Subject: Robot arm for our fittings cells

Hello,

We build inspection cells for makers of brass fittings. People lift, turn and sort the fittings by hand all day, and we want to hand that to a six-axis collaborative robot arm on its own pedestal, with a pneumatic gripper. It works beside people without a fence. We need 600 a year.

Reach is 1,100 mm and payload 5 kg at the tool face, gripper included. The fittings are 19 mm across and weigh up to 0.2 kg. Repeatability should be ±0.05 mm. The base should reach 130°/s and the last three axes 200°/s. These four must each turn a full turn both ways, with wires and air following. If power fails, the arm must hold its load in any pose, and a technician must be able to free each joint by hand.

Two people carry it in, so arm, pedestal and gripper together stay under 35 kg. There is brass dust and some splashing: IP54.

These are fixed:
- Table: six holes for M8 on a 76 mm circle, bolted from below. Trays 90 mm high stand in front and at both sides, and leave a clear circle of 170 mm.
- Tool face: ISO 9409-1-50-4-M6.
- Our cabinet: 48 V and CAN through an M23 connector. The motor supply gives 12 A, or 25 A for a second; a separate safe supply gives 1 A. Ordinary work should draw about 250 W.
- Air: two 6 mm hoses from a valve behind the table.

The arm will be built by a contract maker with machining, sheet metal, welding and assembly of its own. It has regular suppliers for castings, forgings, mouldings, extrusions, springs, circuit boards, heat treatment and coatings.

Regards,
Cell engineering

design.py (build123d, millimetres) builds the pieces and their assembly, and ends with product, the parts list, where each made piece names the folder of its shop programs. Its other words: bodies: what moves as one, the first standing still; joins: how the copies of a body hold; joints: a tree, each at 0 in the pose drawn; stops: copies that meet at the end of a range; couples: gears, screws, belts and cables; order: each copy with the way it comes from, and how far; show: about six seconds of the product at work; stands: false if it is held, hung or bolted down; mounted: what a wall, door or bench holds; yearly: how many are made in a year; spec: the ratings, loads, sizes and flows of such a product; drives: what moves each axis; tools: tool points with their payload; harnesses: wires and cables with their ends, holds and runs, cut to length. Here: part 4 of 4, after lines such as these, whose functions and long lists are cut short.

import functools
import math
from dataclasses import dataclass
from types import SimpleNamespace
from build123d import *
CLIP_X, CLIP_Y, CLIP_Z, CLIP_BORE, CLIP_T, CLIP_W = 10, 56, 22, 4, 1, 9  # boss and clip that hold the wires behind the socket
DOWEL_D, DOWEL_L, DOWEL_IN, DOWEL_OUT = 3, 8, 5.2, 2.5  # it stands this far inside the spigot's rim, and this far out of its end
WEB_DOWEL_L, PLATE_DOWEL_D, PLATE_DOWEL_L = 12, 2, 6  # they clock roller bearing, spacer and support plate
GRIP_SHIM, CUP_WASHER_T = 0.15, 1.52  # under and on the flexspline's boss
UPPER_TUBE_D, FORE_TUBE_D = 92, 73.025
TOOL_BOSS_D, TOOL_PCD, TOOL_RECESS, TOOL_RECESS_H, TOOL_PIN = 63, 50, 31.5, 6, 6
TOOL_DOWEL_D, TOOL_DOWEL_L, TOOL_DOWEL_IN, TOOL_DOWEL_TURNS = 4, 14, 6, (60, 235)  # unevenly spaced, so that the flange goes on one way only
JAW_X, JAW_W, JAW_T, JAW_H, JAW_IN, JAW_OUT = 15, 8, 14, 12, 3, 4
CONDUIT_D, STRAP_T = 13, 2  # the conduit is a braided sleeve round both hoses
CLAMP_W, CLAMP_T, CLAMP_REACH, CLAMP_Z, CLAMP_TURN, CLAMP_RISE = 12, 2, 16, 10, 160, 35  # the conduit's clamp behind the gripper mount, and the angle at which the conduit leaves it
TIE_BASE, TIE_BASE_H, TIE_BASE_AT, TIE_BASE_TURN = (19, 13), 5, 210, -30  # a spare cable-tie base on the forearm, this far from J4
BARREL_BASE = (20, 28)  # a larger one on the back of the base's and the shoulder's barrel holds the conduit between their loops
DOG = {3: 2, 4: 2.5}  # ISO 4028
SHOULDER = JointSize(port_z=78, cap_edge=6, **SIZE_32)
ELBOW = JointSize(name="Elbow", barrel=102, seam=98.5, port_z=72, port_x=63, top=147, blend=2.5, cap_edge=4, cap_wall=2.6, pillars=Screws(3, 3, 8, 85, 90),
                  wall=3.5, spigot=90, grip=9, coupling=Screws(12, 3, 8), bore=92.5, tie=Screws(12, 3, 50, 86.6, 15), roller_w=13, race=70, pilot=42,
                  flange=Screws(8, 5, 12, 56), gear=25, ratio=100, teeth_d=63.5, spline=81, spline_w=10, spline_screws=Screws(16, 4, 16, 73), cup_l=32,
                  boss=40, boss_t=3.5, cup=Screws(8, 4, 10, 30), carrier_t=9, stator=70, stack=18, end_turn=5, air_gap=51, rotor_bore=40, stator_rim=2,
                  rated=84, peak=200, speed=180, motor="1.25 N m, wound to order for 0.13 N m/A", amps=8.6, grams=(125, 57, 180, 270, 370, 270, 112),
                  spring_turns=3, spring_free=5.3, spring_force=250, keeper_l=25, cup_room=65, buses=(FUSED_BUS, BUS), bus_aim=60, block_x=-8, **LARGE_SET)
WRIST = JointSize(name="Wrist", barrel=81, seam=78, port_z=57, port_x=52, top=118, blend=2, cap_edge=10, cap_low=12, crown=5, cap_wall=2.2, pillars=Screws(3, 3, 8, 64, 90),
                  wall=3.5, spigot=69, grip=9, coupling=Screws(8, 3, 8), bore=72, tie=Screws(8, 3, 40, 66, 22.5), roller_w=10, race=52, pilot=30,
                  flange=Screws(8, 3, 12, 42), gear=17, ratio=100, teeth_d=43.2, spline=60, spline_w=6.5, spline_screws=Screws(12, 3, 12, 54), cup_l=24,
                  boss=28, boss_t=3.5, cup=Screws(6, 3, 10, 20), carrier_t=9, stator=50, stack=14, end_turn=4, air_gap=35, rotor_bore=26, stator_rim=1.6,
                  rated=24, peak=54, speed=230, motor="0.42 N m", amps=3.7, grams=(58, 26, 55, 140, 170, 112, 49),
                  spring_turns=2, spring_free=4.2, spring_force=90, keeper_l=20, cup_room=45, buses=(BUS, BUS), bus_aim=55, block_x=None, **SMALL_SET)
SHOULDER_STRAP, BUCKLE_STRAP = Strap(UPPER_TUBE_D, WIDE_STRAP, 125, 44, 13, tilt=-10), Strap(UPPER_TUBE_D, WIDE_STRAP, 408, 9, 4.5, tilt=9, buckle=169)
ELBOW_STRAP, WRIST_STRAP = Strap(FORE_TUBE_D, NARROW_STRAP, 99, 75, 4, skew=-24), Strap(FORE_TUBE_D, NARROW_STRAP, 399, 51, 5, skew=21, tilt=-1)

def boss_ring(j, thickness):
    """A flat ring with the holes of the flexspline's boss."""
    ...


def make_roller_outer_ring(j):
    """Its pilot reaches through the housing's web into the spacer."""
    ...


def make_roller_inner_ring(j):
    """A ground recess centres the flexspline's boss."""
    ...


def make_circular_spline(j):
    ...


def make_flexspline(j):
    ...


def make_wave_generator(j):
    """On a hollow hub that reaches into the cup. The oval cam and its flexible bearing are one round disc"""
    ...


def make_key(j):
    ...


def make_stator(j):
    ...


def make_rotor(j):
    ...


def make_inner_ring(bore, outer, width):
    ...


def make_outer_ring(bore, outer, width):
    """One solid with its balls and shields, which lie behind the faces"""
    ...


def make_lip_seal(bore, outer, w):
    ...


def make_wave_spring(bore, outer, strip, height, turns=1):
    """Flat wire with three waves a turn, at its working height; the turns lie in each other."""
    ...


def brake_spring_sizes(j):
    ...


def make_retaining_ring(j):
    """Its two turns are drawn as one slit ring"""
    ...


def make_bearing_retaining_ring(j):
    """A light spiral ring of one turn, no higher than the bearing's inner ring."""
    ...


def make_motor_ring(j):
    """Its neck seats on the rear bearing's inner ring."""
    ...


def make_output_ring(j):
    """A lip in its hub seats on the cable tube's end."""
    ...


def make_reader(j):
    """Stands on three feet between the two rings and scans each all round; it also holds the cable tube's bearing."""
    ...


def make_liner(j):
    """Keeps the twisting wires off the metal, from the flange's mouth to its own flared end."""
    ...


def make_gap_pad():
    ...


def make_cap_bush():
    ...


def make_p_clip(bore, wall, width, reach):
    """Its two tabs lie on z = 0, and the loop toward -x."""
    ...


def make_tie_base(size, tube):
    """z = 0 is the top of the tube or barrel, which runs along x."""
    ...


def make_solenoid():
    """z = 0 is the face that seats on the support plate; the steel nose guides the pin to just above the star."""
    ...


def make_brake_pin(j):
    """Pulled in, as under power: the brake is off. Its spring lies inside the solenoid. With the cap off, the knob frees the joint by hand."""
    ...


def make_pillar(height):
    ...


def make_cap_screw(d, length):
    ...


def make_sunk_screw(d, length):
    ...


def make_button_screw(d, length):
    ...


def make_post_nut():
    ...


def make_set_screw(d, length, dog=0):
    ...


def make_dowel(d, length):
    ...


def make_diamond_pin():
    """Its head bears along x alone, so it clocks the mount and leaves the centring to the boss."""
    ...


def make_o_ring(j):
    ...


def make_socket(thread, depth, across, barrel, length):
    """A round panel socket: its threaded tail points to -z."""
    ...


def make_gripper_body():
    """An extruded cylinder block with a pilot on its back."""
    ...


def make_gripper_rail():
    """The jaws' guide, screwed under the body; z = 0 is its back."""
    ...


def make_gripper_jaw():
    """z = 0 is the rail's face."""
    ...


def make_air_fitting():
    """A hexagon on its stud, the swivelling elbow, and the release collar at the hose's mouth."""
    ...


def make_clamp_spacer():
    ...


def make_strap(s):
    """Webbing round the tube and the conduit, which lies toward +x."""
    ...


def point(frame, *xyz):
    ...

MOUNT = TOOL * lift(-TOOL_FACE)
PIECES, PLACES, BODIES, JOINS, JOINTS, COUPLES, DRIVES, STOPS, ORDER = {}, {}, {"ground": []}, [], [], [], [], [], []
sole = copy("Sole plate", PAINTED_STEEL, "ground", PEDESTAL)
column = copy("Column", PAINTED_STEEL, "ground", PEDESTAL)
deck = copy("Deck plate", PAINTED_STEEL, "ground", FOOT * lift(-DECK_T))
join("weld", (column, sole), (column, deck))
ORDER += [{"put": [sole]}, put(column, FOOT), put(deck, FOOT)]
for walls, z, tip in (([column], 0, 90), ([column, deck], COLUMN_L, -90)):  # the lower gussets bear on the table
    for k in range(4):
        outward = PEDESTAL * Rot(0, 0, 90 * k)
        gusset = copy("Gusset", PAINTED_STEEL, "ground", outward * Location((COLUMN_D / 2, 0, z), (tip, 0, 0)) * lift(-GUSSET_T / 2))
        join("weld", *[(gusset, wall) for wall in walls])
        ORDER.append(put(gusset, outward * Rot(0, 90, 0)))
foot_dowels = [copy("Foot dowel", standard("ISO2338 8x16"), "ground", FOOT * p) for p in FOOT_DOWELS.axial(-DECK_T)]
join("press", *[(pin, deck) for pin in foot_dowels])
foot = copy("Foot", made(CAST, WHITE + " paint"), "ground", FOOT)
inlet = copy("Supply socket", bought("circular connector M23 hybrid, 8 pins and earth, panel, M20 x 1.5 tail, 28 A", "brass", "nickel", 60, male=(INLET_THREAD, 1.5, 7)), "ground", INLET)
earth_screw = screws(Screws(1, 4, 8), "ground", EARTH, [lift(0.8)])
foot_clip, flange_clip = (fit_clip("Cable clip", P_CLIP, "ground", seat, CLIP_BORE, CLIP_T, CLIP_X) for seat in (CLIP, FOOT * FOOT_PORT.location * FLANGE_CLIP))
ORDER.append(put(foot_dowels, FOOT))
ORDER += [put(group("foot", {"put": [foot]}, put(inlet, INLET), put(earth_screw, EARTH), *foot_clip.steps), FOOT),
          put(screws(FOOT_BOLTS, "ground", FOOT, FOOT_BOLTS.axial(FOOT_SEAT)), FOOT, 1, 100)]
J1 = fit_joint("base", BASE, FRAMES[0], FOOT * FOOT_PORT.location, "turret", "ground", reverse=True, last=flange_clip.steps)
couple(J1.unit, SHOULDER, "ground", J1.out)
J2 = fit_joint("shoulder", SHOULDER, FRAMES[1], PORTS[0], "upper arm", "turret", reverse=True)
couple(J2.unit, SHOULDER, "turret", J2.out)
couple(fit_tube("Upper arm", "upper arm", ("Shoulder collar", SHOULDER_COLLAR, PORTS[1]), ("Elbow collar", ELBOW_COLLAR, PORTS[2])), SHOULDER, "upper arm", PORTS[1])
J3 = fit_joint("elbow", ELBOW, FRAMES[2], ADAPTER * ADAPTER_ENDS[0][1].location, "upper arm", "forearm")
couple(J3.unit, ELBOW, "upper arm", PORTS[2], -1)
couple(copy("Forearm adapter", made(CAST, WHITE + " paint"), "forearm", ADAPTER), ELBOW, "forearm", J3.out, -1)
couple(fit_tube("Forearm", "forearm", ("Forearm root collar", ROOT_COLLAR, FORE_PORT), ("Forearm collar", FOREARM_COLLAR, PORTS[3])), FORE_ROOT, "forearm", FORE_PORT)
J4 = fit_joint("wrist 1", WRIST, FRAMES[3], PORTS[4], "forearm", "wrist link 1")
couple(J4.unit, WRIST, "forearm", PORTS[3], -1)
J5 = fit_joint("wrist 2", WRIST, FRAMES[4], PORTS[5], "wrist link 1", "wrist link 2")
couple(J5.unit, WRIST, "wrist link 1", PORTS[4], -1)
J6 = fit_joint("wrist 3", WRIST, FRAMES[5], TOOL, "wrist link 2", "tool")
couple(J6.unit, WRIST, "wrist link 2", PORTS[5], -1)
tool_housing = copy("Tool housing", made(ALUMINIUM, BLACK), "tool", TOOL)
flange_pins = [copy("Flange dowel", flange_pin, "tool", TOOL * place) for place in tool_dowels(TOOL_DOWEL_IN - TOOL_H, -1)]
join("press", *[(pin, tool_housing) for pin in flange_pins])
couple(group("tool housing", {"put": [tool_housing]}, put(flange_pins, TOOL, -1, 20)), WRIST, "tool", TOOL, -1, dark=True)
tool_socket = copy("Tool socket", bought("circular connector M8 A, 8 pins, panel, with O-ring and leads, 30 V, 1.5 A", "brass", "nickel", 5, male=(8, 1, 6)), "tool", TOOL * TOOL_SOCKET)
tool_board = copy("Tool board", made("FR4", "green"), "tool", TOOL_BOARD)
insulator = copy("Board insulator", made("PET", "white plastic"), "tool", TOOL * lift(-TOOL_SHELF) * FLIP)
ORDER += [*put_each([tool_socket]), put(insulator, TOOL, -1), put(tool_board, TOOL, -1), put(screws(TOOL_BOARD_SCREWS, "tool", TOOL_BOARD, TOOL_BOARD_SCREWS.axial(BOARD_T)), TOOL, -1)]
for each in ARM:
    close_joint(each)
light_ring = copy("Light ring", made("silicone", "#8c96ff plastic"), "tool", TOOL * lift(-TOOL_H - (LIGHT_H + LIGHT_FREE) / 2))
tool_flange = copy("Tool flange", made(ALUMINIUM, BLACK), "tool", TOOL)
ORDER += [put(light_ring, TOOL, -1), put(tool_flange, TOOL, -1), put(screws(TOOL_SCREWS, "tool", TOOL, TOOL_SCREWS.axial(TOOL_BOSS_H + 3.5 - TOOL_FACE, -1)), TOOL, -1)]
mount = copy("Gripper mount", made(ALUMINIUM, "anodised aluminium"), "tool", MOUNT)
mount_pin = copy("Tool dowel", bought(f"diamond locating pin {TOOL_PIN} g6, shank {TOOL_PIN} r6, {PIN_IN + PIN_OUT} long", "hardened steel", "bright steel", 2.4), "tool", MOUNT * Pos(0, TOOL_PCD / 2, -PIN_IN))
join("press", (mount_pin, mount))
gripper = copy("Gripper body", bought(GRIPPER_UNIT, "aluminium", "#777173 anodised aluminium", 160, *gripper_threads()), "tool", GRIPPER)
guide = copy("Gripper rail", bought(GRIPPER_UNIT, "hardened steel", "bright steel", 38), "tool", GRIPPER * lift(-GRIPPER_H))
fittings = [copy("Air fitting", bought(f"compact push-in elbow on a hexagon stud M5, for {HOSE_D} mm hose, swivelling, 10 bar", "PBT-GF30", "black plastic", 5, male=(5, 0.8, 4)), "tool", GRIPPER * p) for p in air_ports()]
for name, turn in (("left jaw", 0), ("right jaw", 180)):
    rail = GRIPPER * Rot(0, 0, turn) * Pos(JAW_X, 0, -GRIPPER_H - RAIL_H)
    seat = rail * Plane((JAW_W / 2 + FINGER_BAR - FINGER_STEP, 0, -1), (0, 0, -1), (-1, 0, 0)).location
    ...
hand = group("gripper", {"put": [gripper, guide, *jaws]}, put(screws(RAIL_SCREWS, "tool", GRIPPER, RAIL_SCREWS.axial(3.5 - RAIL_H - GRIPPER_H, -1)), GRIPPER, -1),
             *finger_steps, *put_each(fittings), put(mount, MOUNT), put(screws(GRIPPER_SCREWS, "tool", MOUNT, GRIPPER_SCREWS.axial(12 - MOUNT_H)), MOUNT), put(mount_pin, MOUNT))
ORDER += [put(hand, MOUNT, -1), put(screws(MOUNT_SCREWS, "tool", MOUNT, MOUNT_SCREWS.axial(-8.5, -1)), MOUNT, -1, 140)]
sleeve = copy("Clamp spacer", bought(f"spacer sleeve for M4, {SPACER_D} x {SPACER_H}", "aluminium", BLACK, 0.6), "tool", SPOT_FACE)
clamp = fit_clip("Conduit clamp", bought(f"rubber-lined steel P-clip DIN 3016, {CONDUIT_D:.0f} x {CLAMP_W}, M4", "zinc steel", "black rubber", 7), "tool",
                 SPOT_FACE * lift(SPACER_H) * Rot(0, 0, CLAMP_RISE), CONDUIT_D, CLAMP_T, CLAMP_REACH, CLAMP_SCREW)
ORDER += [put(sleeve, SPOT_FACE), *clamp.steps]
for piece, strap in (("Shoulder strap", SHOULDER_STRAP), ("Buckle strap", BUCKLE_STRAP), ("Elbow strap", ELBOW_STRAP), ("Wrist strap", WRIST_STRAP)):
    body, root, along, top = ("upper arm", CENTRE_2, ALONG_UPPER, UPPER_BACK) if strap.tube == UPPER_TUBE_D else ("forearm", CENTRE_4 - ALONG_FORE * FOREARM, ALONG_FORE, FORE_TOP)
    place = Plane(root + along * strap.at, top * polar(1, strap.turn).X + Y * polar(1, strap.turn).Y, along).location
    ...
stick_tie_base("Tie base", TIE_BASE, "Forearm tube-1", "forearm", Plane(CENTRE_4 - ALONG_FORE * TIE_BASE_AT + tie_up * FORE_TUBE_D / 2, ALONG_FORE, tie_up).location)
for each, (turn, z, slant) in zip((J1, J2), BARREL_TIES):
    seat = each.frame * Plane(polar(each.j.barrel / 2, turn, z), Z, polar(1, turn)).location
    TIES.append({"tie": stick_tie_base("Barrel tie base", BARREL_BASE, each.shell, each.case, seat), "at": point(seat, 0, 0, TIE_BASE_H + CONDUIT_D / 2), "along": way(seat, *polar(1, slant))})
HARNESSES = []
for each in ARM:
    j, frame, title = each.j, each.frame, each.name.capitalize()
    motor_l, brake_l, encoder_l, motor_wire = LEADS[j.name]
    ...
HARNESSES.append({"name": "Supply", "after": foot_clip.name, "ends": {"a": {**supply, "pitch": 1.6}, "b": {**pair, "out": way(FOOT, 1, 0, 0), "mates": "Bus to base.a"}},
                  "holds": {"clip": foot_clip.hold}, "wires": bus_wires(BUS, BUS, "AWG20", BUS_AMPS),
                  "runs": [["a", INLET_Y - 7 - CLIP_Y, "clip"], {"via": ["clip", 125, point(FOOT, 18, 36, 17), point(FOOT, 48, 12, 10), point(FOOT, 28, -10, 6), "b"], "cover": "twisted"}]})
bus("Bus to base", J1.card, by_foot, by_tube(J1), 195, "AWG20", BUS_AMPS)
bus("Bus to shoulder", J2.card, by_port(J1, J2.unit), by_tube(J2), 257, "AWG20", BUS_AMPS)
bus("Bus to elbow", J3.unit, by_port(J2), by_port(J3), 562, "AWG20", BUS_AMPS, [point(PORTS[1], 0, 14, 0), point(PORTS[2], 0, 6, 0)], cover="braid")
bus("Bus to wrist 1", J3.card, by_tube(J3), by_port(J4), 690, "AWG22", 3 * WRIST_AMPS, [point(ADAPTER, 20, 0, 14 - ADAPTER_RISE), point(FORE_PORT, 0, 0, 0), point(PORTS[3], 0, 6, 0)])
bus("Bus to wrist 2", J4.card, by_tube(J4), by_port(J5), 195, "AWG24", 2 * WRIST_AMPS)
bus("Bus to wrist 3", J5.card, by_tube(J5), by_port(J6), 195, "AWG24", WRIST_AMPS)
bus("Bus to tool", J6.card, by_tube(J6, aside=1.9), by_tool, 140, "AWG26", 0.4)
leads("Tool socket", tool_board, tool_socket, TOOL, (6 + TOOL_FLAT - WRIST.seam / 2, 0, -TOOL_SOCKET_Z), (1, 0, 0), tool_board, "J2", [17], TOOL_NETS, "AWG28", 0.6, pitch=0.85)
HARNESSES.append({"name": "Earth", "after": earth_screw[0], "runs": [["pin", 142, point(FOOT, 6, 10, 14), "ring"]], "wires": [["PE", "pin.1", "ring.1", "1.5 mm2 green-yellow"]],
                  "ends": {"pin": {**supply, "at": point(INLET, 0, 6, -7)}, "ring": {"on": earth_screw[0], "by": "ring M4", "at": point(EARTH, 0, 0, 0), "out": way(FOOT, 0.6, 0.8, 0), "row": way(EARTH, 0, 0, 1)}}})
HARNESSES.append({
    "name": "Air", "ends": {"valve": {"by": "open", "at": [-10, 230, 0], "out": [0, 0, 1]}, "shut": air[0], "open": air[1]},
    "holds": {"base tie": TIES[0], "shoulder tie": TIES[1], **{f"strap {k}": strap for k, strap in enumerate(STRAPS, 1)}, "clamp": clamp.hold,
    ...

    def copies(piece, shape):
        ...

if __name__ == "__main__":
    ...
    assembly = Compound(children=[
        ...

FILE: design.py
        *copies("Shoulder roller bearing outer ring", make_roller_outer_ring(SHOULDER)),  # Shoulder roller bearing outer ring
        *copies("Shoulder roller bearing inner ring", make_roller_inner_ring(SHOULDER)),  # Shoulder roller bearing inner ring
        *copies("Shoulder flexspline", make_flexspline(SHOULDER)),  # Shoulder flexspline
        *copies("Shoulder friction shim", boss_ring(SHOULDER, GRIP_SHIM)),  # Shoulder friction shim
        *copies("Coupling dowel", make_dowel(DOWEL_D, 8)),  # Coupling dowel
        *copies("Large bearing spring", make_wave_spring(*ELBOW.preload)),  # Large bearing spring
        *copies("Brake solenoid", make_solenoid()),  # Brake solenoid
        *copies("Large brake pin", make_brake_pin(ELBOW)),  # Large brake pin
        *copies("Large motor encoder ring", make_motor_ring(ELBOW)),  # Large motor encoder ring
        *copies("Large encoder reader", make_reader(ELBOW)),  # Large encoder reader
        *copies("Large output encoder ring", make_output_ring(ELBOW)),  # Large output encoder ring
        *copies("Gap pad", make_gap_pad()),  # Gap pad
        *copies("Cap bush", make_cap_bush()),  # Cap bush
        *copies("Cable clip", make_p_clip(CLIP_BORE, CLIP_T, CLIP_W, CLIP_X)),  # Cable clip
        *copies("Conduit clamp", make_p_clip(CONDUIT_D, CLAMP_T, CLAMP_W, CLAMP_REACH)),  # Conduit clamp
        *copies("Tie base", make_tie_base(TIE_BASE, FORE_TUBE_D)),  # Tie base
        *copies("Barrel tie base", make_tie_base(BARREL_BASE, SHOULDER.barrel)),  # Barrel tie base
        *copies("Web dowel", make_dowel(DOWEL_D, WEB_DOWEL_L)),  # Web dowel
        *copies("Plate dowel", make_dowel(PLATE_DOWEL_D, PLATE_DOWEL_L)),  # Plate dowel
        *copies("Flange dowel", make_dowel(TOOL_DOWEL_D, TOOL_DOWEL_L)),  # Flange dowel
        *copies("Post nut", make_post_nut()),  # Post nut
        *copies("Button screw M3x6", make_button_screw(3, 6)),  # Button screw M3x6
        *copies("Pillar 17", make_pillar(17)),  # Pillar 17
        *copies("Pillar 15", make_pillar(15)),  # Pillar 15
        *copies("Pillar 8", make_pillar(8)),  # Pillar 8
        *copies("Shoulder O-ring", make_o_ring(SHOULDER)),  # Shoulder O-ring
        *copies("Elbow rotor", make_rotor(ELBOW)),  # Elbow rotor
        *copies("Elbow brake spring", make_wave_spring(*brake_spring_sizes(ELBOW))),  # Elbow brake spring
        *copies("Elbow tube liner", make_liner(ELBOW)),  # Elbow tube liner
        *copies("Elbow stator", make_stator(ELBOW)),  # Elbow stator

        *copies("Elbow wave generator", make_wave_generator(ELBOW)),  # Elbow wave generator
        *copies("Elbow circular spline", make_circular_spline(ELBOW)),  # Elbow circular spline
        *copies("Elbow roller bearing outer ring", make_roller_outer_ring(ELBOW)),  # Elbow roller bearing outer ring
        *copies("Elbow roller bearing inner ring", make_roller_inner_ring(ELBOW)),  # Elbow roller bearing inner ring
        *copies("Elbow flexspline", make_flexspline(ELBOW)),  # Elbow flexspline
        *copies("Elbow friction shim", boss_ring(ELBOW, GRIP_SHIM)),  # Elbow friction shim
        *copies("Elbow O-ring", make_o_ring(ELBOW)),  # Elbow O-ring
        *copies("Wrist O-ring", make_o_ring(WRIST)),  # Wrist O-ring
        *copies("Small retaining ring", make_retaining_ring(WRIST)),  # Small retaining ring
        *copies("Small bearing retaining ring", make_bearing_retaining_ring(WRIST)),  # Small bearing retaining ring
        *copies("Small key", make_key(WRIST)),  # Small key
        *copies("Wrist rotor", make_rotor(WRIST)),  # Wrist rotor
        *copies("Wrist brake spring", make_wave_spring(*brake_spring_sizes(WRIST))),  # Wrist brake spring
        *copies("Wrist tube liner", make_liner(WRIST)),  # Wrist tube liner
        *copies("Small lip seal", make_lip_seal(WRIST.shaft, *WRIST.seal)),  # Small lip seal
        *copies("Small tube seal", make_lip_seal(WRIST.tube, *WRIST.tube_seal)),  # Small tube seal
        *copies("Small rotor bearing inner ring", make_inner_ring(WRIST.shaft, *WRIST.ball)),  # Small rotor bearing inner ring
        *copies("Small rotor bearing outer ring", make_outer_ring(WRIST.shaft, *WRIST.ball)),  # Small rotor bearing outer ring
        *copies("Wrist stator", make_stator(WRIST)),  # Wrist stator
        *copies("Wrist wave generator", make_wave_generator(WRIST)),  # Wrist wave generator
        *copies("Small tube bearing inner ring", make_inner_ring(WRIST.tube, *WRIST.steady)),  # Small tube bearing inner ring
        *copies("Small tube bearing outer ring", make_outer_ring(WRIST.tube, *WRIST.steady)),  # Small tube bearing outer ring
        *copies("Wrist circular spline", make_circular_spline(WRIST)),  # Wrist circular spline
        *copies("Wrist roller bearing outer ring", make_roller_outer_ring(WRIST)),  # Wrist roller bearing outer ring
        *copies("Wrist roller bearing inner ring", make_roller_inner_ring(WRIST)),  # Wrist roller bearing inner ring
        *copies("Wrist flexspline", make_flexspline(WRIST)),  # Wrist flexspline
        *copies("Wrist friction shim", boss_ring(WRIST, GRIP_SHIM)),  # Wrist friction shim
        *copies("Small bearing spring", make_wave_spring(*WRIST.preload)),  # Small bearing spring
        *copies("Small brake pin", make_brake_pin(WRIST)),  # Small brake pin
        *copies("Small motor encoder ring", make_motor_ring(WRIST)),  # Small motor encoder ring
        *copies("Small encoder reader", make_reader(WRIST)),  # Small encoder reader
        *copies("Small output encoder ring", make_output_ring(WRIST)),  # Small output encoder ring
        *copies("Pillar 6", make_pillar(6)),  # Pillar 6
        *copies("Tool socket", make_socket(8, 6, 10, 8, 8)),  # Tool socket
        *copies("Tool dowel", make_diamond_pin()),  # Tool dowel
        *copies("Gripper body", make_gripper_body()),  # Gripper body
        *copies("Gripper rail", make_gripper_rail()),  # Gripper rail
        *copies("Clamp spacer", make_clamp_spacer()),  # Clamp spacer
        *copies("Air fitting", make_air_fitting()),  # Air fitting
        *copies("Gripper jaw", make_gripper_jaw()),  # Gripper jaw
        *copies("Shoulder strap", make_strap(SHOULDER_STRAP)),  # Shoulder strap
        *copies("Buckle strap", make_strap(BUCKLE_STRAP)),  # Buckle strap
        *copies("Elbow strap", make_strap(ELBOW_STRAP)),  # Elbow strap
        *copies("Wrist strap", make_strap(WRIST_STRAP)),  # Wrist strap
        *copies("Cap screw M2x16", make_cap_screw(2, 16)),  # Cap screw M2x16
        *copies("Cap screw M2.5x5", make_cap_screw(2.5, 5)),  # Cap screw M2.5x5
        *copies("Cap screw M2.5x12", make_cap_screw(2.5, 12)),  # Cap screw M2.5x12
        *copies("Cap screw M2.5x16", make_cap_screw(2.5, 16)),  # Cap screw M2.5x16
        *copies("Sealing screw M3x8", make_cap_screw(3, 8)),  # Sealing screw M3x8
        *copies("Cap screw M3x10", make_cap_screw(3, 10)),  # Cap screw M3x10
        *copies("Cap screw M3x12", make_cap_screw(3, 12)),  # Cap screw M3x12
        *copies("Cap screw M3x20", make_cap_screw(3, 20)),  # Cap screw M3x20
        *copies("Cap screw M3x25", make_cap_screw(3, 25)),  # Cap screw M3x25
        *copies("Cap screw M3x40", make_cap_screw(3, 40)),  # Cap screw M3x40
        *copies("Cap screw M3x50", make_cap_screw(3, 50)),  # Cap screw M3x50
        *copies("Cap screw M4x8", make_cap_screw(4, 8)),  # Cap screw M4x8
        *copies("Cap screw M4x10", make_cap_screw(4, 10)),  # Cap screw M4x10
        *copies("Cap screw M4x16", make_cap_screw(4, 16)),  # Cap screw M4x16
        *copies("Cap screw M4x30", make_cap_screw(4, 30)),  # Cap screw M4x30
        *copies("Cap screw M4x65", make_cap_screw(4, 65)),  # Cap screw M4x65
        *copies("Cap screw M5x12", make_cap_screw(5, 12)),  # Cap screw M5x12
        *copies("Cap screw M5x20", make_cap_screw(5, 20)),  # Cap screw M5x20
        *copies("Cap screw M5x22", make_cap_screw(5, 22)),  # Cap screw M5x22
        *copies("Cap screw M6x16", make_cap_screw(6, 16)),  # Cap screw M6x16
        *copies("Cap screw M8x20", make_cap_screw(8, 20)),  # Cap screw M8x20
        *copies("Sunk screw M3x6", make_sunk_screw(3, 6)),  # Sunk screw M3x6
        *copies("Sunk screw M3x8", make_sunk_screw(3, 8)),  # Sunk screw M3x8
        *copies("Sunk screw M4x10", make_sunk_screw(4, 10)),  # Sunk screw M4x10
        *copies("Set screw M2x3", make_set_screw(2, 3)),  # Set screw M2x3
        *copies("Dog screw M3x5", make_set_screw(3, 5, DOG[3])),  # Dog screw M3x5
        *copies("Dog screw M4x6", make_set_screw(4, 6, DOG[4])),  # Dog screw M4x6
    ])

product = {
    "name": "Six-axis collaborative robot arm",
    "yearly": 600,
    "pieces": PIECES, "bodies": BODIES, "joins": JOINS, "joints": JOINTS, "stops": STOPS, "couples": COUPLES, "drives": DRIVES, "order": ORDER, "harnesses": HARNESSES,
    "tools": [{"on": tool_flange, "at": point(MOUNT, 0, 0, 0), "payload_kg": 5}],
    "stands": False, "mounted": [sole],
    "spec": {"grams": 22000 + 3800 + 700, "volts": 48, "watts": 250, "ip": 54, "mates": [[tool_flange, f"PCD {TOOL_PCD}"]]},
    "show": [{"move": {"left jaw": -JAW_IN, "right jaw": -JAW_IN}, "seconds": 0.3},
             {"move": {"shoulder": 14, "elbow": -4, "wrist 1": 10}, "seconds": 0.6},
             {"move": {"base": -40, "shoulder": 40, "elbow": 10, "wrist 1": -40, "wrist 2": -75, "wrist 3": 160}, "seconds": 1.4},
             {"move": {"base": -80, "shoulder": 10, "elbow": -30, "wrist 1": -20, "wrist 2": 0, "wrist 3": 90}, "seconds": 1},
             {"move": {"shoulder": -8, "elbow": -27, "wrist 1": -35}, "seconds": 0.6},
             {"move": {"left jaw": JAW_OUT, "right jaw": JAW_OUT}, "seconds": 0.3},
             {"move": {"base": -45, "shoulder": 25, "elbow": -15, "wrist 1": 40, "wrist 2": 60, "wrist 3": -45}, "seconds": 1.2},
             {"move": {"base": 0, "shoulder": 0, "elbow": 0, "wrist 1": 0, "wrist 2": 0, "wrist 3": 0, "left jaw": 0, "right jaw": 0}, "seconds": 1}],
}
